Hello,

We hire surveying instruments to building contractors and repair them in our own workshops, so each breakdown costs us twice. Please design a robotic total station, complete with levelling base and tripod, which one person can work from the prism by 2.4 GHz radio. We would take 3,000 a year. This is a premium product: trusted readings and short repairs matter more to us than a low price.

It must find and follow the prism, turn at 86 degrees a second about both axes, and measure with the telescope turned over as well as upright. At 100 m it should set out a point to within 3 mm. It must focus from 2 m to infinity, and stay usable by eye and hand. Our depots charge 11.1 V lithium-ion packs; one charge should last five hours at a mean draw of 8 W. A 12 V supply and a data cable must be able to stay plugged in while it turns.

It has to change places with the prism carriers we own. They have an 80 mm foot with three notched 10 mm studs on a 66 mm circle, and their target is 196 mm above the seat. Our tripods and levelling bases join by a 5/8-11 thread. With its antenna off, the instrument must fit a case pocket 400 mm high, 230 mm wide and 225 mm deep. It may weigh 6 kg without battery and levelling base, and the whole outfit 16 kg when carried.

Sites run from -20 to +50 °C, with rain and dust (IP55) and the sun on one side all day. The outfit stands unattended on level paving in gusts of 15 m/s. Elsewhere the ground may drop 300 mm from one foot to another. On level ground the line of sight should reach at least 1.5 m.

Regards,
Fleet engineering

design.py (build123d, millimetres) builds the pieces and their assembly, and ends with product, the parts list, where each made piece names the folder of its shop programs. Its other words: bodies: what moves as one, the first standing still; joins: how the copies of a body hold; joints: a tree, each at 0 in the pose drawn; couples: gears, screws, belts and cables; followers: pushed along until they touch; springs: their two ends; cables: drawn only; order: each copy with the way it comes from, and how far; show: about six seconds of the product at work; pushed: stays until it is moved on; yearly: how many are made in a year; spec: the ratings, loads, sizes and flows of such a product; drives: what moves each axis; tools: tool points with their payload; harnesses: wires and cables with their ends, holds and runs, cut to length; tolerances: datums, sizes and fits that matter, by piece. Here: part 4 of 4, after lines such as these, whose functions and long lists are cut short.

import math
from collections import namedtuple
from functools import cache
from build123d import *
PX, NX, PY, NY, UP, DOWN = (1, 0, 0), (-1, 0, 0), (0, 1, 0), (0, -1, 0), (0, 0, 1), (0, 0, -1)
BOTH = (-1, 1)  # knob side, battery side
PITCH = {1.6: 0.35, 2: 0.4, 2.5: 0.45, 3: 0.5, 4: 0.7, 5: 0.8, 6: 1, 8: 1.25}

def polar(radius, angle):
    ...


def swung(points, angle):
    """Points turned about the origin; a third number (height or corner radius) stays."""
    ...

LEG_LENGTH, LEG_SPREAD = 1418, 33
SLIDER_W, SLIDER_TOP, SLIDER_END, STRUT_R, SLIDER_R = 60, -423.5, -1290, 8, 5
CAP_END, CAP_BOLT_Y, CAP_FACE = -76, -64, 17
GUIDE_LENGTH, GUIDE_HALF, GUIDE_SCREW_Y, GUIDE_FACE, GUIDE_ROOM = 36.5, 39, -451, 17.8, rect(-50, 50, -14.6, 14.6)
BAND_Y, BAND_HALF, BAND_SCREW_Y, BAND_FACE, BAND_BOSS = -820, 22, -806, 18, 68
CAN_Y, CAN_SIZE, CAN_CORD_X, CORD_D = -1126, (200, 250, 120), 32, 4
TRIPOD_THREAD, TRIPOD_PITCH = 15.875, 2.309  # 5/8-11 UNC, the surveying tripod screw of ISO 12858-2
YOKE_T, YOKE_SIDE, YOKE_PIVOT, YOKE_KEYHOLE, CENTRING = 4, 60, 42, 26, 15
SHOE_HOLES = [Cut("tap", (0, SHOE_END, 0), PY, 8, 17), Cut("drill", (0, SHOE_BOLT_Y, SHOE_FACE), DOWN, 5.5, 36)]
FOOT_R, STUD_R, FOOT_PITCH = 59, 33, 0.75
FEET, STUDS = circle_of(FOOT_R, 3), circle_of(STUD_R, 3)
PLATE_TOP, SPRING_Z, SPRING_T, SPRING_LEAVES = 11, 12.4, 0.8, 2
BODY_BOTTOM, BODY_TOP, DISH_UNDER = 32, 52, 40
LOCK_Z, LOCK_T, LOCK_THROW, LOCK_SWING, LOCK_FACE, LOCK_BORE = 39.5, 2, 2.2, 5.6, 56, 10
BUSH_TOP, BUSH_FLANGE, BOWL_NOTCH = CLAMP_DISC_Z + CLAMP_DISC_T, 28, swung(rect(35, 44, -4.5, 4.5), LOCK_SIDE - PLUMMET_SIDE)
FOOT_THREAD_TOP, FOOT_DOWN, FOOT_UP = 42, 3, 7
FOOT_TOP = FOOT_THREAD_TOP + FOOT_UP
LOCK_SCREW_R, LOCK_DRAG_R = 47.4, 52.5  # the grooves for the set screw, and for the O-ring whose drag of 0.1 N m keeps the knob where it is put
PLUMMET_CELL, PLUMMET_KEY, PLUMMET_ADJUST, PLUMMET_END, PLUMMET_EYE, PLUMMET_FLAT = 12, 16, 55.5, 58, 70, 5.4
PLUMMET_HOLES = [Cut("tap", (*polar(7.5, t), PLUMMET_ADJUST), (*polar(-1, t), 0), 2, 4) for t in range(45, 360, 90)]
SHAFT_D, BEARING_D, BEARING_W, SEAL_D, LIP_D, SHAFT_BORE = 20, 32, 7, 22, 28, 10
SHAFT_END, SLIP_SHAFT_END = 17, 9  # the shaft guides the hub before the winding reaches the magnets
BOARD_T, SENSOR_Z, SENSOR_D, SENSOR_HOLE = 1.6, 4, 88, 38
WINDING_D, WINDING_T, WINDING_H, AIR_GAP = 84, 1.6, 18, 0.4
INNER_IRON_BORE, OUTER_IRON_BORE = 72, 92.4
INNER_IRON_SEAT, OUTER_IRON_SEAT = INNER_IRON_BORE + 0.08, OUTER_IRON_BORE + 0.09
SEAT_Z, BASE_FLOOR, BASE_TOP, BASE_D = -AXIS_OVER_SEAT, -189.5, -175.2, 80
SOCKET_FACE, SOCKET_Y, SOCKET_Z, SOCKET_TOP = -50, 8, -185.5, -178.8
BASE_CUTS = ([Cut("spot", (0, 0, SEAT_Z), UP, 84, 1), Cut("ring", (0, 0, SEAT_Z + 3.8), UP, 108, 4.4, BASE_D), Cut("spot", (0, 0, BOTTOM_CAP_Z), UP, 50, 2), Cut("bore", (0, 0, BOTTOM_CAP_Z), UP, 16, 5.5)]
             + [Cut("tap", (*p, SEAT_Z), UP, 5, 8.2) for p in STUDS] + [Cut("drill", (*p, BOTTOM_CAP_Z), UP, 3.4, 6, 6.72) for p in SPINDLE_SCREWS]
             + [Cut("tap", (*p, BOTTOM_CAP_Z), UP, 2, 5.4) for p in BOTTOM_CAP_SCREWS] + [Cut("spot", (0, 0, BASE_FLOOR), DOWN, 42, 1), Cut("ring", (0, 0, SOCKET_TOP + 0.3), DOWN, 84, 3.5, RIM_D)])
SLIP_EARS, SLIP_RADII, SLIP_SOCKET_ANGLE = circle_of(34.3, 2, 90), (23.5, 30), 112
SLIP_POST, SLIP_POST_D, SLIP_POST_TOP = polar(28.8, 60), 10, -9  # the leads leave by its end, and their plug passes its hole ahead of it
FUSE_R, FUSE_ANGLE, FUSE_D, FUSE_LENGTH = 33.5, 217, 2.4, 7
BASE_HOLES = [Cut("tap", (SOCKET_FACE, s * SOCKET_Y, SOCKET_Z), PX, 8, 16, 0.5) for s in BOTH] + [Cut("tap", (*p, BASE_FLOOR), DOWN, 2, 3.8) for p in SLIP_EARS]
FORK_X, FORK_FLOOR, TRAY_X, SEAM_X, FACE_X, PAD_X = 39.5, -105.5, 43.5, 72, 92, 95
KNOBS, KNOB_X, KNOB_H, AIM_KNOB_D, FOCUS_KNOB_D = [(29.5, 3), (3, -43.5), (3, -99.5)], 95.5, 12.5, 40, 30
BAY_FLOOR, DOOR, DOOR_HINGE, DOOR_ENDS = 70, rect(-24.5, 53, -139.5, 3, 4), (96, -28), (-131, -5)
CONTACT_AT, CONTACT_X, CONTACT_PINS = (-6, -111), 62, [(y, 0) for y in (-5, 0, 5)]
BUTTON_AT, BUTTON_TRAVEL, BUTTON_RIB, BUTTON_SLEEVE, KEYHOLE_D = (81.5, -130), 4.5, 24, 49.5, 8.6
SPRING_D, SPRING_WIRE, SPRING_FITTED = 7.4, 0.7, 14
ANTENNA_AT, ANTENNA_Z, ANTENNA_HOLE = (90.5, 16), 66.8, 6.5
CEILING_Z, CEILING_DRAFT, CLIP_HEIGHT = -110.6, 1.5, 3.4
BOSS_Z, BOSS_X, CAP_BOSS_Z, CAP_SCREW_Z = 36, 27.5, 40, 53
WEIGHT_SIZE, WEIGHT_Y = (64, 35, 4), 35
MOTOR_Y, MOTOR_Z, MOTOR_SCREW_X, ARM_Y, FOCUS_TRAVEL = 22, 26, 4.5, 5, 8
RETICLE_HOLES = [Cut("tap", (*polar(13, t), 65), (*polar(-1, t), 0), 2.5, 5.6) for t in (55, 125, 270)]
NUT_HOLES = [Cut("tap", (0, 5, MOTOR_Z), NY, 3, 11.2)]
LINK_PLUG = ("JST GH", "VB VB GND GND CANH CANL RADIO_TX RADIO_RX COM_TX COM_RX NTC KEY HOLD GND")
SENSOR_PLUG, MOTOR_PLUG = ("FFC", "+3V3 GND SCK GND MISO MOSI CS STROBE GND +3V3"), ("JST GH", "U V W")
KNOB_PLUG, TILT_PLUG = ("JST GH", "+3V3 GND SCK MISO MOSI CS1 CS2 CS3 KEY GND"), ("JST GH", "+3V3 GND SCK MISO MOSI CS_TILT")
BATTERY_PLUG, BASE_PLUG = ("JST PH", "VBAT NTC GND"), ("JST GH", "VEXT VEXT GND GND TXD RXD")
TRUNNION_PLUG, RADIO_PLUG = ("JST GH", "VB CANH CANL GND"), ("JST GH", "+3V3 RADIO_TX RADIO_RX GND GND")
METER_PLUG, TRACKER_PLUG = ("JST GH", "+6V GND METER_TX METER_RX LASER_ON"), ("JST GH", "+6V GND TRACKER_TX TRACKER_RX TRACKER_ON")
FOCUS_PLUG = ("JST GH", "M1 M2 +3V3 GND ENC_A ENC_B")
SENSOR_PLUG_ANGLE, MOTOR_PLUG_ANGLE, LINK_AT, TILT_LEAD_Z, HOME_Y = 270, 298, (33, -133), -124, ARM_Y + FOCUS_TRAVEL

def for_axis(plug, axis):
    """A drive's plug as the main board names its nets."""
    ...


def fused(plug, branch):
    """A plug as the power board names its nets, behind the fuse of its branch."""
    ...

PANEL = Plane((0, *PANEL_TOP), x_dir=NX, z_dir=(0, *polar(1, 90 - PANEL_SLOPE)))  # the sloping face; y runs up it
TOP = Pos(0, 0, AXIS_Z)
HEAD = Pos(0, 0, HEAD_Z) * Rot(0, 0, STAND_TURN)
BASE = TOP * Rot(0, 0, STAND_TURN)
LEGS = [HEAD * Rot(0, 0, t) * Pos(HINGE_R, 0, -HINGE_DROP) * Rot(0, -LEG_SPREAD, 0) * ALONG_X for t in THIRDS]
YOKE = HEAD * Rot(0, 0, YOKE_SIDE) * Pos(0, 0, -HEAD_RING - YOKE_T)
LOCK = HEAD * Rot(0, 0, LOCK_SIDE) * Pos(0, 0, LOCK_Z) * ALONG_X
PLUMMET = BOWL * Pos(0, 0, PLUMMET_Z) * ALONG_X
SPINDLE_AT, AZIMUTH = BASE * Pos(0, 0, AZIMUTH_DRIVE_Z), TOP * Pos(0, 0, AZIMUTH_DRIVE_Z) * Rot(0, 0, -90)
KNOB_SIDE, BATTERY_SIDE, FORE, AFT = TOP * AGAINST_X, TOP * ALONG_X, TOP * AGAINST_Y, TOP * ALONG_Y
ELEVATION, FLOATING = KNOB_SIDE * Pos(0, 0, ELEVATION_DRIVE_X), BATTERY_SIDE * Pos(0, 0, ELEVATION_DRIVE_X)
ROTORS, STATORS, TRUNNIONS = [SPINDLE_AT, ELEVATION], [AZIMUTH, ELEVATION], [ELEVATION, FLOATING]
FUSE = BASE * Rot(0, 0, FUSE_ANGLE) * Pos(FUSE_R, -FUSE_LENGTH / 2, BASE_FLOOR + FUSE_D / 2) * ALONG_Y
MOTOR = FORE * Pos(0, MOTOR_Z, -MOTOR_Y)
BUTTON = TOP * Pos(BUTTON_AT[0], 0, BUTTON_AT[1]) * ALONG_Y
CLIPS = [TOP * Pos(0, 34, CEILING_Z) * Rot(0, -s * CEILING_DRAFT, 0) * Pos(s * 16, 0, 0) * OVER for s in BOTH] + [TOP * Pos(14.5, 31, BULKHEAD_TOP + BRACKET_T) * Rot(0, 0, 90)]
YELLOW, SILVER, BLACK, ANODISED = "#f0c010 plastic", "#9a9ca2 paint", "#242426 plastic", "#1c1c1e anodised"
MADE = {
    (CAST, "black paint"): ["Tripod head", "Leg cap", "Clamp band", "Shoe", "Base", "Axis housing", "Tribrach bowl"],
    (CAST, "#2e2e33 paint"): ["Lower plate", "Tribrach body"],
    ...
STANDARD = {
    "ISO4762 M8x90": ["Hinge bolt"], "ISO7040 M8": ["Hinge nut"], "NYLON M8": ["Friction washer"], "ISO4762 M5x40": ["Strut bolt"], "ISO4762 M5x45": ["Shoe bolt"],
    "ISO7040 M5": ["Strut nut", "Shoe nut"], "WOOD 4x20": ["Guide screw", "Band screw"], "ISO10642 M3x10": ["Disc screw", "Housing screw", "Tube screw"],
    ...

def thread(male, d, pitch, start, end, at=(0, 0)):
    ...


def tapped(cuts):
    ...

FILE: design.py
def unit(name, material, finish, grams, *threads):
    return {"bought": name, "material": material, "finish": finish, "grams": grams, **({"threads": list(threads)} if threads else {})}


THREADS = {
    "Spike": [thread(True, 8, 1.25, 2.5, 12)], "Shoe": tapped(SHOE_HOLES), "Centre screw": [thread(True, TRIPOD_THREAD, TRIPOD_PITCH, -3, 14)],
    "Centre bush": [thread(False, TRIPOD_THREAD, TRIPOD_PITCH, 1, BUSH_TOP)], "Foot screw": [thread(True, 8, FOOT_PITCH, 30, FOOT_TOP)], "Foot bush": [thread(False, 8, FOOT_PITCH, BODY_BOTTOM - 1, FOOT_THREAD_TOP)],
    "Stud": [thread(True, 5, 0.8, 1.2, 6.2)], "Base": tapped(BASE_CUTS + BASE_HOLES), "Objective barrel": [thread(False, 44, 0.75, 89, 93.5)], "Objective ring": [thread(True, 44, 0.75, 88, 92)],
    "Focus tube": [thread(True, 24, 1, 82, 88), thread(False, 18, 1, 77, 85)], "Eyepiece collar": [thread(False, 24, 1, 82, 88)], "Eyepiece barrel": [thread(True, 18, 1, 78, 82)],
    "Focus nut": tapped(NUT_HOLES),
}
BASE_SLIP_RING, TRUNNION_SLIP_RING = "pancake slip ring, bore 47, 6 circuits of 2 A, gold contacts", "shaft-end slip ring, 4 circuits of 2 A, gold contacts"
CONTACT_BLOCK = "sealed spring contact block, 3 poles, 3 A, 2 mm stroke, with leads"
GEAR_MOTOR = "N20 gear motor 6 V 500 rpm with encoder and M3 lead screw"
SPINDLE_BEARING = "angular contact ball bearing 71804 AC P4, 20 x 32 x 7, 25 degrees, matched back to back with 100 N of preload"
PLUMMET_LENS = "plummet lens cell 8 x 58, 2.3x, with reticle and friction focusing ring, 0.5 m to infinity"
UNITS = {
    "Wing screw": unit("wing screw M8x30 with plastic wings", "steel", BLACK, 20, thread(True, 8, 1.25, 0, -30)),
    "Can": unit("5 litre water can, weighed empty", "HDPE", "#6fbfa0 plastic", 350),
    "Can cord": unit("polyester cord 4 mm", "fabric", "black fabric", 5),
    "Lock pin": unit("hardened dowel pin 3 m6 x 8 to ISO 8734", "steel", "steel", 0.4),
    "Lock washer": unit("wave spring washer 6.4 x 11 x 0.2, free height 1.5, 45 N at 0.7 mm", "spring steel", "steel", 0.1),
    "Circular level": unit("circular level vial 12 mm, 8 arcminutes in 2 mm", "glass", "#c8dca0 plastic", 3),
    "Plummet optics": unit(PLUMMET_LENS, "brass", ANODISED, 9), "Plummet eyepiece": unit(PLUMMET_LENS, "brass", ANODISED, 4),
    "Plummet prism": unit("right-angle prism 8 mm", "glass", "clear", 1),
    "Socket": unit("push-pull socket, 6 pins, 2 A, M8x0.5, with seal, leads and dust cap", "brass", BLACK, 6, thread(True, 8, 0.5, 0, -8)),
    "Base slip ring stator": unit(BASE_SLIP_RING, "PBT-GF30", BLACK, 16), "Base slip ring rotor": unit(BASE_SLIP_RING, "PBT-GF30", "brass", 22),
    "Trunnion slip ring stator": unit(TRUNNION_SLIP_RING, "PBT-GF30", BLACK, 12), "Trunnion slip ring rotor": unit(TRUNNION_SLIP_RING, "brass", "brass", 12),
    "Cable clip": unit("self-adhesive cable clip for bundles of 4 mm", "PA6", "white plastic", 0.3),
    "Lead clip": unit("self-adhesive cable clip for bundles of 2 mm", "PA6", "white plastic", 0.3),
    "Inlet fuse": unit("axial fuse 2 A 125 V, 2.4 x 7, sleeved", "PBT-GF30", "green plastic", 0.3),
    "Spindle bearing inner ring": unit(SPINDLE_BEARING, "bearing steel 100Cr6", "steel", 7), "Spindle bearing outer ring": unit(SPINDLE_BEARING, "bearing steel 100Cr6", "steel", 11),
    "Rim seal": unit("low-friction lip seal 78x85x3, PTFE-faced, without spring, drag 0.015 N m", "rubber", "black rubber", 3),
    "Ring seal": unit("low-friction shaft seal G 22x28x4", "rubber", "black rubber", 1.8),
    "Wave washer": unit("wave washer for 32 mm bearings, free height 2.2, 40 N at 1 mm", "spring steel", "steel", 1),
    # Wound and baked by a coil maker, as the shop has no winding machine: 540 conductors a phase, 2.9 ohms, 0.24 N m an ampere.
    "Winding": unit("ironless three-phase motor winding 84 x 18, self-bonding wire, 11.1 V 1 A", "copper", "copper", 45),
    "Inner magnet ring": unit("rotor magnet ring N38SH, 32 segments, 81.6 x 76.6 x 14", "neodymium", "nickel", 62),
    "Outer magnet ring": unit("rotor magnet ring N38SH, 32 segments, 91.4 x 86.4 x 14", "neodymium", "nickel", 70),
    "Code disc": unit("encoder disc, chrome on glass, 66 x 32 x 2, one reflecting track at R 29.5, 720 bars of clock and absolute code in turn", "glass", "clear", 13),
    "Tilt sensor": unit("two-axis liquid tilt sensor, 3.3 V, 5.4 arcminutes each way", "aluminium", "aluminium", 60),
    "Battery": unit("sealed lithium-ion battery pack 11.1 V 4.4 Ah with protection circuit, thermistor, keying corner and pull tab", "ABS", "dark grey plastic", 350),
    "Battery contacts": unit(CONTACT_BLOCK, "PBT-GF30", BLACK, 3), "Spring contact": unit(CONTACT_BLOCK, "brass", "brass", 0.3),
    "Door pin": unit("grooved pin 2 x 10, half-length grooves, to ISO 8741", "stainless steel", "stainless steel", 0.25),
    "Antenna jack": unit("SMA bulkhead jack with seal and U.FL pigtail", "brass", "brass", 4, thread(True, 6.35, 0.706, 0, -8), thread(True, 6.35, 0.706, 2, 9)),
    "Antenna nut": unit("SMA panel nut 1/4-36", "brass", "brass", 0.4, thread(False, 6.35, 0.706, 0, 2)),
    "Antenna": unit("2.4 GHz whip antenna, SMA", "ABS", BLACK, 16, thread(False, 6.35, 0.706, 2, 9.5)),
    "Cap gasket": unit("self-adhesive closed-cell foam strip 1.5 thick, laid round the rim", "foam", "black rubber", 0.3),
    "Cap washer": unit("polyamide sealing washer 3.1 x 5.6 x 0.5", "PA6", "white plastic", 0.01),
    "Sight lens": unit("collimator sight lens 4 mm", "glass", "clear", 0.1),
    "Objective lens": unit("achromat 42 mm, f 100, coated", "glass", "#101828 glass", 42),
    "Guide light lens": unit("guide light lens 12 mm", "glass", "#201818 glass", 0.5),
    "Beam splitter": unit("dichroic cross prism 25 mm", "glass", "clear", 39),
    "Focus lens": unit("negative achromat 16 mm, f -56", "glass", "clear", 2),
    "Erecting prism": unit("Abbe-Koenig roof prism, 49 mm of glass path, in a 16 mm metal cell", "aluminium", ANODISED, 16),
    "Reticle": unit("etched reticle 15 mm", "glass", "clear", 1),
    "Eyepiece lens": unit("eyepiece lens group 12 mm, f 8.3", "glass", "clear", 5),
    "Spring plunger": unit("smooth press-in spring plunger 4 x 9 with acetal ball, 6 N", "stainless steel", "stainless steel", 0.6),
    "Focus motor": unit(GEAR_MOTOR, "steel", "steel", 12, *[thread(False, 1.6, 0.35, 0, -3.2, (s * MOTOR_SCREW_X, 0)) for s in BOTH]),
    "Focus lead screw": unit(GEAR_MOTOR, "steel", "steel", 2, thread(True, 3, 0.5, 4, 32)),
    "Distance meter": unit("phase-shift laser distance meter module with focusing cell, 660 nm, 6 V 2 W", "aluminium", "nickel", 110),
    "Tracker": unit("infrared prism tracker module with focusing cell and guide light, 6 V 1.5 W", "aluminium", "nickel", 80),
}


def folder(name):
    return name.lower().replace(" ", "_")


PIECES = {name: {"folder": folder(name), "material": material, "finish": finish, **({"threads": THREADS[name]} if name in THREADS else {})} for (material, finish), names in MADE.items() for name in names}
PIECES |= {name: {"bought": size, **({"finish": "stainless steel"} if size[:3] in ("ISO", "TAP", "WOO") else {})} for size, names in STANDARD.items() for name in names} | UNITS
PIECES["Spring plate"]["flexible"] = True  # drawn flat; the balls of the foot screws bend its corners up
# seats that are held closer than usual: diameter, a height on it, and the band
CLOSE_SEATS = {
    "Spindle": [(SHAFT_D, -BEARING_W, "h5")], "Axis housing": [(BEARING_D, -BEARING_W, "H5")], "Magnet hub": [(INNER_IRON_SEAT, 24, "h6"), (OUTER_IRON_SEAT, 27, "h6")],
    "Inner iron ring": [(INNER_IRON_BORE, 24, "H6")], "Outer iron ring": [(OUTER_IRON_BORE, 27, "H6")],
}


# ---------------------------------------------------------------- bodies, joins and joints
def of(k, *names):
    """The k-th set of copies: a name stands for one copy, (name, n) for n."""
    sets = [(name, 1) if isinstance(name, str) else name for name in names]
    return [f"{name}-{(k - 1) * count + i + 1}" for name, count in sets for i in range(count)]


def spot(frame, *p):
    return [round(v, 3) for v in (frame * Pos(*p)).position]


def way(frame, direction):
    return [round(v, 6) for v in (frame * Pos(*direction)).position - frame.position]


THREE = (1, 2, 3)
KNOB_COPIES, KNOB_NAMES = ["Focus knob-1", "Aiming knob-1", "Aiming knob-2"], ["focus knob", "elevation knob", "azimuth knob"]
CLIP_COPIES = of(1, ("Cable clip", 2), "Lead clip")
ROTOR = ["Magnet hub", "Inner iron ring", "Outer iron ring", "Inner magnet ring", "Outer magnet ring", "Code disc", "Hub dowel", ("Hub screw", 4)]
BODIES = {
    "stand": of(1, "Tripod head"),
    "centre screw": of(1, "Centre screw", "Centre knob"),
    **{f"leg {k}": of(k, "Leg cap", "Strut", "Clamp strut", ("Strut bolt", 2), ("Strut washer", 2), ("Strut nut", 2), "Clamp band", ("Band screw", 2), "Clamp pad") for k in THREE},
    **{f"slider {k}": of(k, "Slider", "Slider guide", "Guide screw", "Shoe", "Shoe bolt", "Shoe nut", "Spike", "Spike boot", "Can", "Can cord") for k in THREE},
    **{f"leg clamp {k}": of(k, "Wing screw") for k in THREE},
    **{f"foot screw {k}": of(k, "Foot screw", "Foot knob", "Stop washer", "Stop screw") for k in THREE},
    "base": of(1, "Tribrach body", ("Foot bush", 3), ("Foot cap", 3), "Circular level", "Level cup", "Level cushion", ("Level screw", 3), ("Lock washer", 3), "Lock set screw",
               "Tribrach bowl", ("Bowl screw", 3), "Plummet tube", "Plummet optics", "Plummet prism", ("Plummet screw", 4), "Plummet set screw",
               "Base", ("Stud", 3), "Bottom cap", ("Bottom cap screw", 3), ("Socket", 2), "Spindle", ("Spindle screw", 3), "Base slip ring stator", ("Base slip ring screw", 2),
               "Inlet fuse", ("Spindle bearing inner ring", 2), "Inner spacer", *ROTOR),
    "plummet ring": of(1, "Plummet eyepiece", "Plummet ring"),
    "lock knob": of(1, "Lock shaft", "Lock pin", "Lock knob", "Lock O-ring"),
    "lock ring": of(1, "Lock ring"),
    "alidade": of(1, "Frame", "Axis housing", ("Housing screw", 6), "Base slip ring rotor", ("Spindle bearing outer ring", 2), ("Bearing outer ring", 2), "Outer spacer",
                  "Rim seal", ("Ring seal", 2), ("Bearing retainer", 3), ("Retainer screw", 9), ("Light baffle", 4), ("Handle sleeve", 4),
                  ("Sensor board", 2), ("Winding", 2), ("Sensor board screw", 6), "Tilt sensor", ("Tilt sensor screw", 3), ("Cable clip", 2), "Fixed carrier", "Floating carrier", ("Carrier screw", 6), "Wave washer",
                  "Trunnion slip ring stator", "Slip stator screw", "Main board", "Power board", ("Board screw", 8), ("Cover gasket", 2), "Knob cover", "Battery cover", "Knob bumper", "Battery bumper",
                  ("Cover screw", 6), ("Screw seal", 6), "Side key", "Knob board", ("Knob board screw", 4), "Battery", "Battery contacts", ("Spring contact", 3), "Contact gasket", ("Contact screw", 2), ("Door pin", 2), "Release spring", "Radio board",
                  ("Radio screw", 3), "Antenna jack", "Antenna nut", "Antenna", ("Hatch gasket", 2), "Front cover", ("Front cover screw", 4), "Hatch plate", ("Hatch screw", 4), "Panel holder", ("Holder screw", 4),
                  "Panel cover", "Knob handle leg", "Battery handle leg", "Knob handle shell", "Battery handle shell", "Handle bar", "Handle grip", ("Bar screw", 4), ("Handle screw", 4), ("Shell screw", 2),
                  "Knob grip ear", "Battery grip ear", ("Ear screw", 2)),
    **{name: of(k, "Knob shaft", "Knob magnet", "Knob seal") + [copy] for k, name, copy in zip(THREE, KNOB_NAMES, KNOB_COPIES)},
    "battery door": of(1, "Battery door"),
    "release button": of(1, "Release button", "Button clip"),
    "telescope": of(1, "Telescope body", "Drive trunnion", "Trunnion", ("Trunnion screw", 8), "Trunnion slip ring rotor", ("Slip rotor screw", 4), ("Telescope cap", 2), ("Cap gasket", 2), ("Cap washer", 8), ("Cap screw", 8),
                    "Coarse sight", ("Sight lens", 2), ("Sight screw", 2), "Objective barrel", ("Barrel screw", 3), "Objective lens", "Objective ring", "Guide light lens", "Beam splitter", "Focus tube",
                    ("Tube screw", 3), "Motor bracket", ("Bracket screw", 2), "Focus motor", ("Motor screw", 2), "Erecting prism", "Reticle", "Eyepiece plate", "Eyepiece collar",
                    ("Reticle screw", 3), "Spring plunger", "Distance meter", "Tracker", ("Eccentric", 6), ("Module screw", 6), "Telescope board", ("Telescope board screw", 4), "Balance weight",
                    ("Weight screw", 4), "Balance ring", "Balance set screw", "Dioptre stop screw", "Lead clip", ("Bearing inner ring", 2)) + of(2, *ROTOR),
    "focus carriage": of(1, "Focus carriage", "Focus lens", "Focus arm", "Arm screw", "Focus nut", "Home magnet"),
    "focus screw": of(1, "Focus lead screw"),
    "eyepiece": of(1, "Eyepiece barrel", "Eyepiece lens", "Eyepiece seal", "Eyepiece ring"),
}
# two pieces, how they are joined, and in how many sets
PAIRS = [
    ("Centre knob", "Centre screw", "press", 1), ("Can cord", "Can", "tie", 3), ("Can cord", "Slider", "tie", 3), ("Foot knob", "Foot screw", "press", 3), ("Foot cap", "Foot bush", "press", 3),
    ("Centre bush", "Lower plate", "press", 1), ("Inlet fuse", "Base", "glue", 1), ("Home magnet", "Focus nut", "glue", 1),
    ("Circular level", "Level cup", "glue", 1), ("Lock pin", "Lock shaft", "press", 1), ("Lock knob", "Lock shaft", "press", 1), ("Plummet tube", "Tribrach bowl", "glue", 1),
    ("Plummet ring", "Plummet eyepiece", "glue", 1), ("Plummet prism", "Plummet tube", "glue", 1), ("Rim seal", "Axis housing", "press", 1),
    ("Winding", "Sensor board", "glue", 2), ("Inner iron ring", "Magnet hub", "glue", 2), ("Outer iron ring", "Magnet hub", "glue", 2), ("Inner magnet ring", "Inner iron ring", "glue", 2),
    ("Inner iron ring", "Magnet hub", "press", 2), ("Outer iron ring", "Magnet hub", "press", 2),
    ("Outer magnet ring", "Outer iron ring", "glue", 2), ("Code disc", "Magnet hub", "glue", 2), ("Hub dowel", "Spindle", "press", 1), ("Knob bumper", "Knob cover", "glue", 1),
    ("Battery bumper", "Battery cover", "glue", 1), ("Knob magnet", "Knob shaft", "glue", 3), ("Contact gasket", "Battery cover", "glue", 1), ("Panel cover", "Panel holder", "snap", 1),
    ("Button clip", "Release button", "snap", 1), ("Guide light lens", "Telescope body", "glue", 1), ("Beam splitter", "Objective barrel", "glue", 1), ("Focus lens", "Focus carriage", "glue", 1),
    ("Reticle", "Erecting prism", "glue", 1), ("Eyepiece lens", "Eyepiece barrel", "glue", 1), ("Eyepiece ring", "Eyepiece barrel", "glue", 1),
    ("Side key", "Knob cover", "glue", 1), ("Shoe", "Slider", "glue", 3), ("Spike boot", "Spike", "press", 3), ("Spring plunger", "Focus tube", "press", 1),
    # These are set to a depth and not drawn tight: thread locker holds them.
    ("Lock set screw", "Tribrach body", "glue", 1), ("Dioptre stop screw", "Focus tube", "glue", 1), ("Yoke screw", "Tripod head", "glue", 1),
]
JOINS = [[*of(k + 1, a, b), how] for a, b, how, sets in PAIRS for k in range(sets)]
JOINS += [[a, b, "press"] for b, many in {
    "Tribrach body-1": of(1, ("Foot bush", 3)), "Fixed carrier-1": ["Ring seal-1"], "Floating carrier-1": ["Ring seal-2"], "Drive trunnion-1": ["Hub dowel-2"], "Battery cover-1": of(1, ("Door pin", 2)),
    **{f"Knob shaft-{k}": [copy] for k, copy in zip(THREE, KNOB_COPIES)}}.items() for a in many]
# These are bedded in liquid gasket, which seals them and parts again for service; it is listed as glue
JOINS += [[a, b, "glue"] for b, many in {
    "Frame-1": of(1, "Axis housing", "Fixed carrier", "Floating carrier"), "Base-1": of(1, "Bottom cap", "Spindle", ("Socket", 2)),
    "Telescope body-1": of(1, "Drive trunnion", "Trunnion", "Objective barrel", "Focus tube"), "Objective barrel-1": ["Objective lens-1"], "Battery cover-1": of(1, "Battery contacts", "Antenna jack")}.items() for a in many]
JOINS += [[lens, "Coarse sight-1", "glue"] for lens in of(1, ("Sight lens", 2))] + [[clip, on, "glue"] for clip, on in zip(CLIP_COPIES, ("Frame-1", "Frame-1", "Motor bracket-1"))]
JOINS += [[baffle, f"Sensor board-{k}", "glue"] for k in (1, 2) for baffle in of(k, ("Light baffle", 2))] + [[gasket, "Frame-1", "glue"] for gasket in of(1, ("Cover gasket", 2))]


def joint(name, kind, on, moves, frame, at=(0, 0, 0), axis=UP, **more):
    return {"name": name, "type": kind, "on": on, "moves": moves, "at": spot(frame, *at), "axis": way(frame, axis), **more}


# With the cans untied the legs slide in up to their caps; here they end where a can meets its band
SLIDE_OUT, SLIDE_IN = SLIDER_TOP - GUIDE_LENGTH - BAND_Y - BAND_HALF, CAN_Y + CAN_SIZE[1] / 2 - BAND_Y + BAND_HALF - 10
JOINTS = [
    # Slackened, it also lets tribrach and yoke shift over the ground mark; they are taken as part of the stand
    joint("centre screw", "screw", "stand", "centre screw", HEAD, (0, 0, 7), DOWN, pitch=TRIPOD_PITCH, range=[0, 9 * 360]),
    # Each foot screw turns on its own and tilts the base, by 6 degrees at most; here the three turn alike and lift it
    joint("level", "slide", "stand", "base", HEAD, (*FEET[0], BODY_BOTTOM), range=[-FOOT_DOWN, FOOT_UP]),
    joint("azimuth", "hinge", "base", "alidade", AZIMUTH),
    joint("elevation", "hinge", "alidade", "telescope", TOP, axis=NX),
    joint("focus", "slide", "telescope", "focus carriage", AFT, range=[-FOCUS_TRAVEL, FOCUS_TRAVEL]),
    joint("focus screw", "hinge", "telescope", "focus screw", MOTOR),
    joint("dioptre", "screw", "telescope", "eyepiece", AFT, (0, 0, 80), pitch=1, range=[-360, 360], holds_by=["Eyepiece seal-1", "Focus tube-1"]),
    *[joint(name, "hinge", "alidade", name, TOP, (-PAD_X, *p), NX, holds_by=[f"Knob seal-{k}", "Knob cover-1"]) for k, name, p in zip(THREE, KNOB_NAMES, KNOBS)],
    joint("release button", "slide", "alidade", "release button", BUTTON, (0, 0, 40), DOWN, range=[0, BUTTON_TRAVEL]),
    joint("battery door", "hinge", "alidade", "battery door", TOP, (*DOOR_HINGE, DOOR_ENDS[1]), DOWN, range=[0, 190], after={"release button": BUTTON_TRAVEL}),
    joint("lock knob", "hinge", "base", "lock knob", LOCK, (0, 0, LOCK_SCREW_R), DOWN, range=[-14, 194], holds_by=["Lock O-ring-1", "Tribrach body-1"]),  # its pin stops under the dish, past centre
    joint("plummet focus", "hinge", "base", "plummet ring", PLUMMET, (0, 0, PLUMMET_END + 4), holds_by=["Plummet eyepiece-1", "Plummet optics-1"]),
    joint("lock ring", "hinge", "base", "lock ring", HEAD, (0, 0, LOCK_Z), DOWN, range=[0, LOCK_SWING + 0.1], holds_by=["Lock washer-1", "Lock ring-1"]),
    *[joint(f"foot screw {k}", "hinge", "stand", f"foot screw {k}", HEAD, (*p, SPRING_Z)) for k, p in zip(THREE, FEET)],
    *[j for k, leg in zip(THREE, LEGS) for j in (
        joint(f"leg {k}", "hinge", "stand", f"leg {k}", leg, axis=NX, range=[-LEG_SPREAD, 42], lifted=True, holds_by=[f"Friction washer-{2 * k}", f"Leg cap-{k}"]),
        joint(f"leg clamp {k}", "screw", f"leg {k}", f"leg clamp {k}", leg, (BAND_BOSS, BAND_Y, 0), PX, pitch=PITCH[8], range=[0, 20 * 360], comes_out=True),
        joint(f"slider {k}", "slide", f"leg {k}", f"slider {k}", leg, (0, BAND_Y, 0), NY, range=[SLIDE_IN, SLIDE_OUT], lifted=True, after={f"leg clamp {k}": 360}, holds_by=of(k, "Clamp pad", "Slider")))],
]


# ---------------------------------------------------------------- order of assembly
def put(names, direction=None, travel=40, frame=TOP):
    return {"put": [names] if isinstance(names, str) else names, **({"from": way(frame, direction), "travel": travel} if direction else {})}


def stack(k, names, direction, travel=40, frame=TOP):
    """One step after another from the same side."""
    return [put(of(k, name), direction, travel, frame) for name in names]


def group(name, first, *then):
    return {"group": name, "steps": [put(first), *then]}


def radial_steps(name, holes, frame):
    return [put(f"{name}-{k}", tuple(-Vector(hole.way)), 10, frame) for k, hole in enumerate(holes, 1)]


def leg_steps(k, leg):
    return [
        group(f"leg {k}", f"Leg cap-{k}", *stack(k, ["Strut", "Clamp strut"], NY, 60, leg), *stack(k, [("Strut bolt", 2)], UP, 50, leg), *stack(k, [("Strut washer", 2), ("Strut nut", 2)], DOWN, 20, leg),
              group(f"slider {k}", f"Slider-{k}", *stack(k, ["Slider guide"], PY, 50, leg), *stack(k, ["Guide screw"], UP, 30, leg)), put(f"@slider {k}", NY, 460, leg),
              *stack(k, ["Clamp pad"], PX, 40, leg), *stack(k, ["Clamp band"], NY, 510, leg), *stack(k, [("Band screw", 2)], UP, 30, leg), *stack(k, ["Wing screw"], PX, 40, leg),
              *stack(k, ["Shoe", "Spike", "Spike boot"], NY, 50, leg), *stack(k, ["Shoe bolt"], UP, 55, leg), *stack(k, ["Shoe nut"], DOWN, 20, leg)),
        put(f"@leg {k}", NY, 60, leg), *stack(k, [("Friction washer", 2)], DOWN, 16, leg * Rot(-10, 0, 0)), *stack(k, ["Hinge bolt"], PX, 92, leg), *stack(k, ["Hinge nut"], NX, 18, leg),
        *stack(k, ["Can"], UP, 40, leg), {"put": of(k, "Can cord"), "in_place": "tied"}]


def trunnion_steps(k, trunnion, carrier, frame):
    return [put(trunnion, UP, 50, frame), *stack(k, [("Trunnion screw", 4)], UP, 50, frame), put(carrier, UP, 50, frame), *stack(k, [("Carrier screw", 3), "Ring seal"], UP, 50, frame)]


def bearing_steps(k, frame):
    return [put(of(k, "Bearing inner ring", "Bearing outer ring"), UP, 45, frame), *stack(k + 1, ["Bearing retainer", ("Retainer screw", 3)], UP, 40, frame)]

def spindle_bearing(k):
    return put(of(k, "Spindle bearing inner ring", "Spindle bearing outer ring"), DOWN)


def drive_steps(k, frame):
    """The winding is glued on a mandrel pinned to the board's holes; a setting ring on the shaft centres it while the board's screws are drawn."""
    return [
        *stack(k, ["Hub dowel"], UP, 40, frame),
        group(f"stator {k}", f"Sensor board-{k}", *stack(k, [("Light baffle", 2), "Winding"], UP, 20, frame)), put(f"@stator {k}", UP, 40, frame), *stack(k, [("Sensor board screw", 3)], UP, 40, frame),
        group(f"rotor {k}", f"Magnet hub-{k}", *stack(k, ["Inner iron ring", "Inner magnet ring", "Outer iron ring", "Outer magnet ring", "Code disc"], DOWN, 40, frame)),
        put(f"@rotor {k}", UP, 40, frame), *stack(k, [("Hub screw", 4)], UP, 40, frame)]


def handle_leg_steps(k, side, outward, inward):
    return [group(f"handle leg {k}", f"{side} handle leg-1", put(f"{side} grip ear-1", inward), *stack(k, ["Ear screw"], inward), *stack(k, [("Handle sleeve", 2)], outward)),
            put(f"@handle leg {k}", outward), *stack(k, [("Bar screw", 2)], outward)]


ORDER = [
    put("Tripod head-1"), *[step for k, leg in zip(THREE, LEGS) for step in leg_steps(k, leg)],
    group("tribrach", "Lower plate-1", *stack(1, ["Centre bush", ("Foot seat", 3), ("Foot screw", 3), "Spring plate"], UP, 60), put("Spring plate-2", UP, 60),
          *stack(1, ["Clamp disc", ("Disc screw", 3), ("Foot knob", 3)], UP, 60),
          group("tribrach top", "Tribrach body-1", *stack(1, ["Level cushion", "Level cup", "Circular level"], UP), *stack(1, [("Level screw", 3), ("Foot bush", 3), ("Lock washer", 3), "Lock ring"], DOWN),
                group("lock", "Lock shaft-1", put("Lock pin-1", DOWN, 10, LOCK), *stack(1, ["Lock O-ring", "Lock knob"], UP, 15, LOCK)), put("@lock", UP, 30, LOCK), put("Lock set screw-1", DOWN),
                group("plummet", "Plummet tube-1", put("Plummet prism-1", DOWN, 15, PLUMMET), put(of(1, "Plummet optics", "Plummet eyepiece"), UP, 50, PLUMMET),
                      *radial_steps("Plummet screw", PLUMMET_HOLES, PLUMMET), put("Plummet ring-1", UP, 20, PLUMMET)),
                group("bowl", "Tribrach bowl-1", put("@plummet", UP, 50, PLUMMET), put("Plummet set screw-1", DOWN)),
                put("@bowl", DOWN), *stack(1, [("Bowl screw", 3)], DOWN)),
          put("@tribrach top", UP), *stack(1, [("Stop washer", 3), ("Stop screw", 3), ("Foot cap", 3)], UP)),
    put("@tribrach", UP),
    group("yoke", "Centre screw-1", put("Centre knob-1", DOWN), {"put": ["Centre yoke-1"], "path": [way(YOKE, (-YOKE_KEYHOLE, 0, 0)), [0, 0, 50]]}),
    put("@yoke", DOWN, 60), *stack(1, ["Yoke washer", "Yoke screw"], DOWN, 20),
    group("instrument", "Frame-1", *stack(1, ["Tilt sensor", ("Tilt sensor screw", 3), ("Cable clip", 2)], DOWN, 70),
          group("azimuth unit", "Base-1", put("Spindle-1", UP), *stack(1, [("Spindle screw", 3), "Bottom cap", ("Bottom cap screw", 3), ("Stud", 3)], DOWN), *stack(1, [("Socket", 2)], NX, 20, BASE),
                put(of(1, "Base slip ring stator", "Base slip ring rotor"), UP, 50), *stack(1, [("Base slip ring screw", 2), "Inlet fuse"], UP, 50),
                group("housing", "Axis housing-1", spindle_bearing(2), *stack(1, ["Inner spacer", "Outer spacer"], DOWN), spindle_bearing(1),
                      *stack(1, ["Bearing retainer", ("Retainer screw", 3), "Rim seal"], DOWN)),
                put("@housing", UP, 50), *drive_steps(1, AZIMUTH)),
          put("@azimuth unit", DOWN, 60), *stack(1, [("Housing screw", 6)], DOWN),
          group("telescope", "Telescope body-1",
                group("objective", "Objective barrel-1", put("Beam splitter-1", PY)), put("@objective", NY, 80),
                *stack(1, [("Barrel screw", 3), "Objective lens", "Objective ring", "Guide light lens"], NY),
                group("focus tube", "Focus tube-1", *stack(1, ["Focus carriage", "Focus lens"], NY, 50), *stack(1, ["Erecting prism", "Reticle"], PY, 50), *radial_steps("Reticle screw", RETICLE_HOLES, AFT)),
                put("Balance ring-1", UP, 70), put("@focus tube", PY, 100), *stack(1, [("Tube screw", 3), "Eyepiece plate"], PY),  # the ring is held by hand while the tube passes it
                group("eyepiece", "Eyepiece barrel-1", *stack(1, ["Eyepiece lens", "Eyepiece seal"], NY)), put("@eyepiece", PY),
                *stack(1, ["Dioptre stop screw", "Balance set screw", "Focus arm", "Arm screw"], UP, 60), put("Spring plunger-1", DOWN, 60), *stack(1, ["Eyepiece collar", "Eyepiece ring"], PY),
                group("focus drive", "Motor bracket-1", put(of(1, "Focus motor", "Focus lead screw"), PY, 60), *stack(1, [("Motor screw", 2), "Focus nut"], NY), *stack(1, ["Home magnet", "Lead clip"], UP)),
                put("@focus drive", UP, 50), *stack(1, [("Bracket screw", 2), "Distance meter", ("Eccentric", 3), ("Module screw", 3)], UP, 50),
                *stack(1, ["Tracker", "Balance weight", ("Weight screw", 4)], DOWN), *stack(2, [("Eccentric", 3), ("Module screw", 3)], DOWN),  # here all is aligned on the collimator
                *stack(2, ["Cap gasket", "Telescope cap", ("Cap washer", 4), ("Cap screw", 4)], DOWN, 50)),
          put("@telescope", UP, 160),  # a fixture holds it in the fork until both bearings are in
          *trunnion_steps(1, "Drive trunnion-1", "Fixed carrier-1", ELEVATION), *bearing_steps(1, ELEVATION),
          *trunnion_steps(2, "Trunnion-1", "Floating carrier-1", FLOATING), put("Wave washer-1", PX), *bearing_steps(2, FLOATING), *drive_steps(2, ELEVATION),
          put(of(1, "Trunnion slip ring rotor", "Trunnion slip ring stator"), PX), *stack(1, [("Slip rotor screw", 4), "Slip stator screw"], PX),
          *stack(1, ["Telescope board", ("Telescope board screw", 4)], UP),
          *stack(1, ["Main board", ("Board screw", 4)], NX), put("Power board-1", PX), *stack(2, [("Board screw", 4)], PX),
          *stack(1, ["Cap gasket", "Telescope cap", ("Cap washer", 4), ("Cap screw", 4), "Coarse sight", ("Sight screw", 2)], UP, 50), put("Sight lens-1", PY), put("Sight lens-2", NY),
          *stack(1, ["Hatch gasket", "Front cover", ("Front cover screw", 4)], NY), put("Hatch gasket-2", PY), *stack(1, ["Hatch plate", ("Hatch screw", 4), "Panel holder", ("Holder screw", 4)], PY, 50),
          put("Panel cover-1", UP, 15, PANEL.location),
          group("knob cover", "Knob cover-1", put("Knob bumper-1", NX),
                *[step for k in THREE for step in (group(f"knob shaft {k}", f"Knob shaft-{k}", put(f"Knob magnet-{k}", PX), put(f"Knob seal-{k}", NX)), put(f"@knob shaft {k}", PX))],
                put(KNOB_COPIES, NX), *stack(1, ["Side key", "Knob board", ("Knob board screw", 4), ("Screw seal", 3)], PX)),
          put("Cover gasket-1", NX), put("@knob cover", NX), *stack(1, [("Cover screw", 3)], NX),
          group("battery cover", "Battery cover-1", put("Battery bumper-1", PX), put("Release spring-1", PX), put("Release button-1", PY, 60), put("Button clip-1", PX),
                put("Antenna jack-1", UP), {"put": ["Antenna nut-1"], "path": [[0, 0, -5.2], [-30, 0, 0]]},
                put(of(1, "Battery contacts", ("Spring contact", 3)), NX), *stack(1, [("Contact screw", 2), "Radio board", ("Radio screw", 3)], NX),
                *stack(2, [("Screw seal", 3)], NX), *stack(1, ["Contact gasket", "Battery"], PX),
                {**put("Battery door-1", PX), "aside": {copy: [0, -BUTTON_TRAVEL, 0] for copy in BODIES["release button"]}}, put("Door pin-1", DOWN, 15), put("Door pin-2", UP, 15)),
          put("Cover gasket-2", PX), put("@battery cover", PX), *stack(2, [("Cover screw", 3)], PX),
          group("handle", "Handle bar-1", put("Handle grip-1", PX, 120), *handle_leg_steps(1, "Knob", NX, PX), *handle_leg_steps(2, "Battery", PX, NX)),
          put("@handle", UP), *stack(1, [("Handle screw", 2), "Knob handle shell", "Shell screw"], NX),
          *stack(2, [("Handle screw", 2)], PX), put("Battery handle shell-1", PX), put("Shell screw-2", PX), put("Antenna-1", UP, 15)),
    put("@instrument", UP),  # with the lock knob turned open; it is turned back afterwards
]


# ---------------------------------------------------------------- wiring
# VBAT  11.1 V from the pack, 0.7 A at work, 1.4 A peak, fuse 2 A     VEXT  12 V from the base's socket, fused there with 2 A, over the base slip ring
# VB    whichever is higher, behind the main switch: fuse 1.5 A and the link to the main board; fuse 0.75 A and the trunnion slip ring to the telescope board
# +6V   0.75 A, made on the telescope board                           +3V3  made on the main (0.2 A), power (0.15 A) and telescope (0.1 A) boards
# Azimuth and elevation windings: drivers U2 and U3 of the main board (2.5 A), by the motor leads, 0.4 A held and 1 A peak. There are no brakes.
# Their encoders, the tilt sensor and the knobs: SPI of the main processor, by the flat cables, the tilt lead and the knob lead.
# The azimuth flat cable has its contacts on one side and joins pin 1 to pin 10, so J2 of the main board is pinned backward; the elevation one joins 1 to 1.
# Side key: by knob lead and link to the on/off controller U3 of the power board. Held for two seconds, it opens the main switch with no firmware:
# VB drops, and with it every drive and laser. The processor can do the same by dropping HOLD. There is no other stop button, and no fan.
# Focus motor with its encoder: driver U3 of the telescope board, which chops at 0.17 A (20 N). Its home is the Hall switch U6 over the nut's magnet.
# Distance meter and tracker: that board's serial ports, each by its own lead.
# The leads of the sensor boards are plugged on the bench, before these go in; all sockets of main and power board are on their outer faces.
def board_end(board, ref, **more):
    return {"board": board, "ref": ref, **more}


def unit_end(copy, at, out, row, frame=TOP, by="lead"):
    return {"on": copy, "by": by, "at": spot(frame, *at), "out": way(frame, out), "row": way(frame, row), "pitch": 1 if by == "lead" else 2}


def taped(copy, at, along):
    return {"by": "tape", "on": copy, "at": spot(TOP, *at), "along": along}


def clipped(k):
    return {"by": CLIP_COPIES[k - 1], "at": spot(CLIPS[k - 1], 0, 0, CLIP_HEIGHT), "along": way(CLIPS[k - 1], PX)}


def harness(name, after, first, last, plug, amps, *via, other=None, size="AWG28"):
    """Wires from pin to pin. via: free lengths, points and holds; other: the plug as the last end names its nets."""
    holds = {f"hold {k}": v for k, v in enumerate(via) if isinstance(v, dict)}
    run = ["a", *(f"hold {k}" if isinstance(v, dict) else spot(TOP, *v) if isinstance(v, tuple) else v for k, v in enumerate(via)), "b"]
    laid = {"name": name, "after": after, "ends": {"a": first, "b": last}, "holds": holds, "runs": [run]}
    if plug[0] in READY_MADE:
        return laid | {"cables": [{**READY_MADE[plug[0]], "from": "a", "to": "b", "amps": amps}]}
    wires = []
    for k, (net, far) in enumerate(zip(plug[1].split(), (other or plug)[1].split()), 1):
        supply, motor = net[:2] in ("VB", "VE", "+3", "+6"), far in ("U", "V", "W", "M1", "M2")
        colour = "black" if net == "GND" else "red" if supply else COLOURS[k % len(COLOURS)]
        wires.append([net if net == far else f"{net}>{far}", f"a.{k}", f"b.{k}", f"{size} {colour} PTFE", amps if supply or motor or net == "GND" else 0.02])
    return laid | {"wires": wires} | ({"runs": [{"via": run, "cover": "twisted"}]} if "CANH" in plug[1] or other else {})


COLOURS = ["white", "blue", "yellow", "green", "orange", "violet", "grey", "brown"]
READY_MADE = {"FFC": {"kind": "FFC 10-way 0.5 pitch, contacts on one side"}, "crossed FFC": {"kind": "FFC 10-way 0.5 pitch, contacts on opposite sides"},
              "coax": {"kind": "coax 1.13", "d": 1.13}}
MAIN, POWER, SCOPE = "Main board-1", "Power board-1", "Telescope board-1"
BASE_SOCKETS = [unit_end(f"Socket-{k}", (SOCKET_FACE + 8, s * SOCKET_Y, SOCKET_Z), PX, PY, BASE) for k, s in zip(THREE, BOTH)]
SLIP_SOCKETS = [unit_end("Base slip ring stator-1", (33, -s * 2, BASE_FLOOR + 2.8), (0, s, 0), PX, BASE * Rot(0, 0, s * SLIP_SOCKET_ANGLE), plug)
                for s, plug in zip(BOTH, ("JST PH 2", "JST GH 3"))]
HARNESSES = [
    {"name": "Power socket lead", "after": "Inlet fuse-1",
     "ends": {"a": BASE_SOCKETS[0], "in": unit_end("Inlet fuse-1", (0, 0, 0), DOWN, PX, FUSE, "solder"), "out": unit_end("Inlet fuse-1", (0, 0, FUSE_LENGTH), UP, PX, FUSE, "solder"), "b": SLIP_SOCKETS[0]},
     "runs": [["a", 17, "in"], ["out", 15, "b"], ["a", 40, spot(FUSE, 0, 3, FUSE_LENGTH / 2), "b"]],
     "wires": [["VEXT", "a.1", "in.1", "AWG26 red PTFE", 0.8], ["VEXT", "out.1", "b.1", "AWG26 red PTFE", 0.8], ["GND", "a.2", "b.2", "AWG26 black PTFE", 0.8]]},
    harness("Data socket lead", "Inlet fuse-1", BASE_SOCKETS[1], SLIP_SOCKETS[1], ("wires", "TXD RXD GND"), 0.02, 39),
    harness("Base slip ring lead", "@housing", board_end(POWER, "J2", after=POWER), unit_end("Base slip ring rotor-1", (*SLIP_POST, SLIP_POST_TOP), UP, PX, AZIMUTH), BASE_PLUG, 0.4,
            66, (54, -30, -157), (40, -23, -162)),
    harness("Battery lead", POWER, board_end(POWER, "J1"), unit_end("Battery contacts-1", (CONTACT_X + 2.5, CONTACT_AT[0], CONTACT_AT[1] + 4), UP, PY), BATTERY_PLUG, 0.8,
            105, (58, 24, -42), (62, 18, -36), (64, 10, -50), size="AWG24"),
    harness("Link", "Cable clip-1", board_end(MAIN, "J1", keyed="label MAIN", after=MAIN), board_end(POWER, "J3", keyed="label POWER", after=POWER), LINK_PLUG, 0.25,
            88, (-50, 38, -155), (-41, 41, -140), (-36, 38, -120), clipped(1), 34, clipped(2), 88, (36, 38, -120), (41, 41, -140), (50, 38, -155), other=fused(LINK_PLUG, "MAIN")),
    harness("Tilt lead", "Tilt sensor screw-1", board_end(MAIN, "J7", after=MAIN), unit_end("Tilt sensor-1", (-17, 0, TILT_LEAD_Z), NX, PY), TILT_PLUG, 0.05,
            54, (-50, -56, -116), (-38, -48, -114), taped("Frame-1", (-33, -28, CEILING_Z - 0.6), PY), 45),
    harness("Azimuth flat cable", "Winding-1", board_end(MAIN, "J2", after=MAIN), board_end("Sensor board-1", "J1"), SENSOR_PLUG, 0.05, 35, (-59, 0, -152)),
    harness("Azimuth motor lead", "Winding-1", board_end(MAIN, "J3", keyed="label AZ", after=MAIN), board_end("Sensor board-1", "J2", keyed="label M"), for_axis(MOTOR_PLUG, "AZ"), 0.4,
            45, (-58, -28, -156), other=MOTOR_PLUG, size="AWG26"),
    harness("Elevation flat cable", "Winding-2", board_end(MAIN, "J4", after=MAIN), board_end("Sensor board-2", "J1"), ("crossed FFC", SENSOR_PLUG[1]), 0.05, 30, (-60, 0, -55)),
    harness("Elevation motor lead", "Winding-2", board_end(MAIN, "J5", keyed="label EL", after=MAIN), board_end("Sensor board-2", "J2", keyed="label M"), for_axis(MOTOR_PLUG, "EL"), 0.4,
            28, other=MOTOR_PLUG, size="AWG26"),
    *[harness(f"{name} winding ends", f"Winding-{k}", board_end(f"Sensor board-{k}", "W1", out=way(frame, (*polar(1, MOTOR_PLUG_ANGLE), 0.25))),
              unit_end(f"Winding-{k}", *swung([((WINDING_D - WINDING_T) / 2, 0, SENSOR_Z + BOARD_T + 1), NX, PY], MOTOR_PLUG_ANGLE), frame), MOTOR_PLUG, 0.4, 6.5, size="AWG30")
      for k, name, frame in zip(THREE, ("Azimuth", "Elevation"), STATORS)],
    harness("Knob lead", MAIN, board_end(MAIN, "J6"), board_end("Knob board-1", "J1"), KNOB_PLUG, 0.05, 95, (-60, 30, -96), (-68, 34, -104), (-77, 37, -94)),
    harness("Radio lead", POWER, board_end(POWER, "J5"), board_end("Radio board-1", "J1"), RADIO_PLUG, 0.15, 105, (60, -42, -25), (60, -38, 10)),
    harness("Antenna pigtail", "Radio screw-1", board_end("Radio board-1", "J2", exit=UP), unit_end("Antenna jack-1", (*ANTENNA_AT, ANTENNA_Z - 8), DOWN, PY), ("coax", ""), 0.05, 33),
    harness("Trunnion stator lead", POWER, board_end(POWER, "J4"), unit_end("Trunnion slip ring stator-1", (0, -19, 7), NY, PX, FLOATING), fused(TRUNNION_PLUG, "SCOPE"), 0.4, 40, other=TRUNNION_PLUG),
    harness("Trunnion rotor lead", "Slip rotor screw-1", board_end(SCOPE, "J1", after=SCOPE), unit_end("Trunnion slip ring rotor-1", (0, 0, SLIP_SHAFT_END), DOWN, PX, FLOATING), TRUNNION_PLUG, 0.4,
            50, (14, 60, 33), (14.5, 50, 23), clipped(3), 88, (19, 12, 16), (25, 1, 2), (34, 0, 0)),
    harness("Distance meter lead", SCOPE, board_end(SCOPE, "J2"), unit_end("Distance meter-1", (0, 3, 54), PY, PX), METER_PLUG, 0.35, 16),
    harness("Focus motor lead", SCOPE, board_end(SCOPE, "J4"), unit_end("Focus motor-1", (0, MOTOR_Y + 28, MOTOR_Z), PY, PX), FOCUS_PLUG, 0.15, 28, (0, 59, 33), size="AWG30"),
    harness("Tracker lead", "Weight screw-1", board_end(SCOPE, "J3", after=SCOPE), unit_end("Tracker-1", (-12, 3, -58), PY, PX), TRACKER_PLUG, 0.25,
            130, (-14, 58, 32), (-22, 64, 0), (-17, 58, -34), taped("Balance weight-1", (-17, WEIGHT_Y - 8, -BOSS_Z - WEIGHT_SIZE[2] - 1.2), NY), 33),
]
# The shoulder strap hangs from the left leg's cap to its clamp and runs on to the can; a cord is wound round the three legs.
STRAP = [(0, CAP_END + 4, 21), (0, -226, 77), (0, -369, 89), (0, -529, 62), (0, -693, 28), (0, BAND_Y, 26)]
STRAP_TAIL = [(0, -902, 42), (0, -1000, 138), (0, -1060, 141), (0, CAN_Y - 26, 128)]
LEG_CORD = [(3, (0, -226, 77)), (3, (62, -205, 10)), (1, (-60, -125, -8)), (1, (-52, -130, 18)), (1, (52, -160, 18)), (1, (60, -168, -8)),
            (2, (-60, -235, -8)), (2, (-52, -238, 18)), (2, (52, -238, 18)), (2, (60, -235, -8)), (3, (-62, -226, 10)), (3, (0, -230, 77))]
CABLES = [{"d": 15, "finish": "black fabric", "through": [["leg 3", spot(LEGS[2], *p)] for p in STRAP] + [["slider 3", spot(LEGS[2], *p)] for p in STRAP_TAIL]},
          {"d": CORD_D, "finish": "black fabric", "through": [[f"leg {k}", spot(LEGS[k - 1], *p)] for k, p in LEG_CORD]}]
# On paving one cord round the three shoes, under the ribs of their treads, keeps the legs from splaying. It is drawn in six lengths.
SHOE_LOOP = [(-36.6, -1277, 2), (-34.2, -1288, 18.2), (-22, -1289, 20.2), (22, -1289, 20.2), (34.2, -1288, 18.2), (36.6, -1277, 2)]
CABLES += [{"d": CORD_D, "finish": "#f0c010 fabric", "through": [[f"slider {k}", spot(leg, *p)] for p in SHOE_LOOP]} for k, leg in zip(THREE, LEGS)]
CABLES += [{"d": CORD_D, "finish": "#f0c010 fabric", "through": [[f"slider {k}", a], ["stand", [(a[0] + b[0]) / 2, (a[1] + b[1]) / 2, a[2] - 10]], [f"slider {k % 3 + 1}", b]]}
           for k in THREE for a, b in [(spot(LEGS[k - 1], *SHOE_LOOP[-1]), spot(LEGS[k % 3], *SHOE_LOOP[0]))]]

product = {
    "name": "Robotic total station on a tripod",
    "yearly": 3000,
    "pieces": PIECES,
    "bodies": BODIES,
    "joins": JOINS,
    "tolerances": {name: {"features": [{"at": [d / 2, 0, z], "size": band} for d, z, band in seats]} for name, seats in CLOSE_SEATS.items()},
    "joints": JOINTS,
    "couples": [{"follows": "focus screw", "drive": "focus", "ratio": 360 / PITCH[3], "between": ["Focus lead screw-1", "Focus nut-1"]},
                *[{"follows": f"foot screw {k}", "drive": "level", "ratio": -360 / FOOT_PITCH, "between": of(k, "Foot screw", "Foot bush")} for k in THREE]],
    "followers": [{"joint": "lock ring", "between": ["Lock ring-1", "Lock pin-1"], "pushed": True}],
    "springs": [{"copy": "Release spring-1", "from": ["alidade", spot(BUTTON, 0, 0, BUTTON_RIB)], "to": ["release button", spot(BUTTON, 0, 0, BUTTON_RIB + SPRING_FITTED)]}],
    "drives": [
        {"joint": "azimuth", "by": ["Outer magnet ring-1", "Winding-1"], "rated": 0.09, "peak": 0.24, "speed": 86, "brake": False},
        {"joint": "elevation", "by": ["Winding-2", "Outer magnet ring-2"], "rated": 0.09, "peak": 0.15, "speed": 86, "brake": False},
        {"joint": "focus", "by": ["Focus motor-1", "Focus lead screw-1"], "rated": 8, "peak": 20, "speed": 4, "brake": False}],
    "tools": [{"on": "Objective ring-1", "at": spot(FORE, 0, 0, 95), "payload_kg": 0.05}],  # a sun filter
    "harnesses": HARNESSES,
    "cables": CABLES,
    "order": ORDER,
    "show": [{"move": {"azimuth": 45, "elevation": -12, "azimuth knob": 180, "elevation knob": -90}, "seconds": 0.8}, {"move": {"focus": 4, "focus knob": 180}, "seconds": 1},
             {"move": {"azimuth": -40, "elevation": 20, "focus": -4}, "seconds": 2}, {"move": {"azimuth": 140, "elevation": 160}, "seconds": 2.4},
             {"move": {"azimuth": 0, "elevation": 0, "focus": 0}, "seconds": 2}],
    # Instrument 5250 g, tribrach 700, battery 350, spike boots and their cord 150; the tripod's 7000 and the empty cans' 1050 are estimates.
    "spec": {"grams": 14500, "volts": 11.1, "watts": 8, "run_hours": 5, "ip": 55},
}
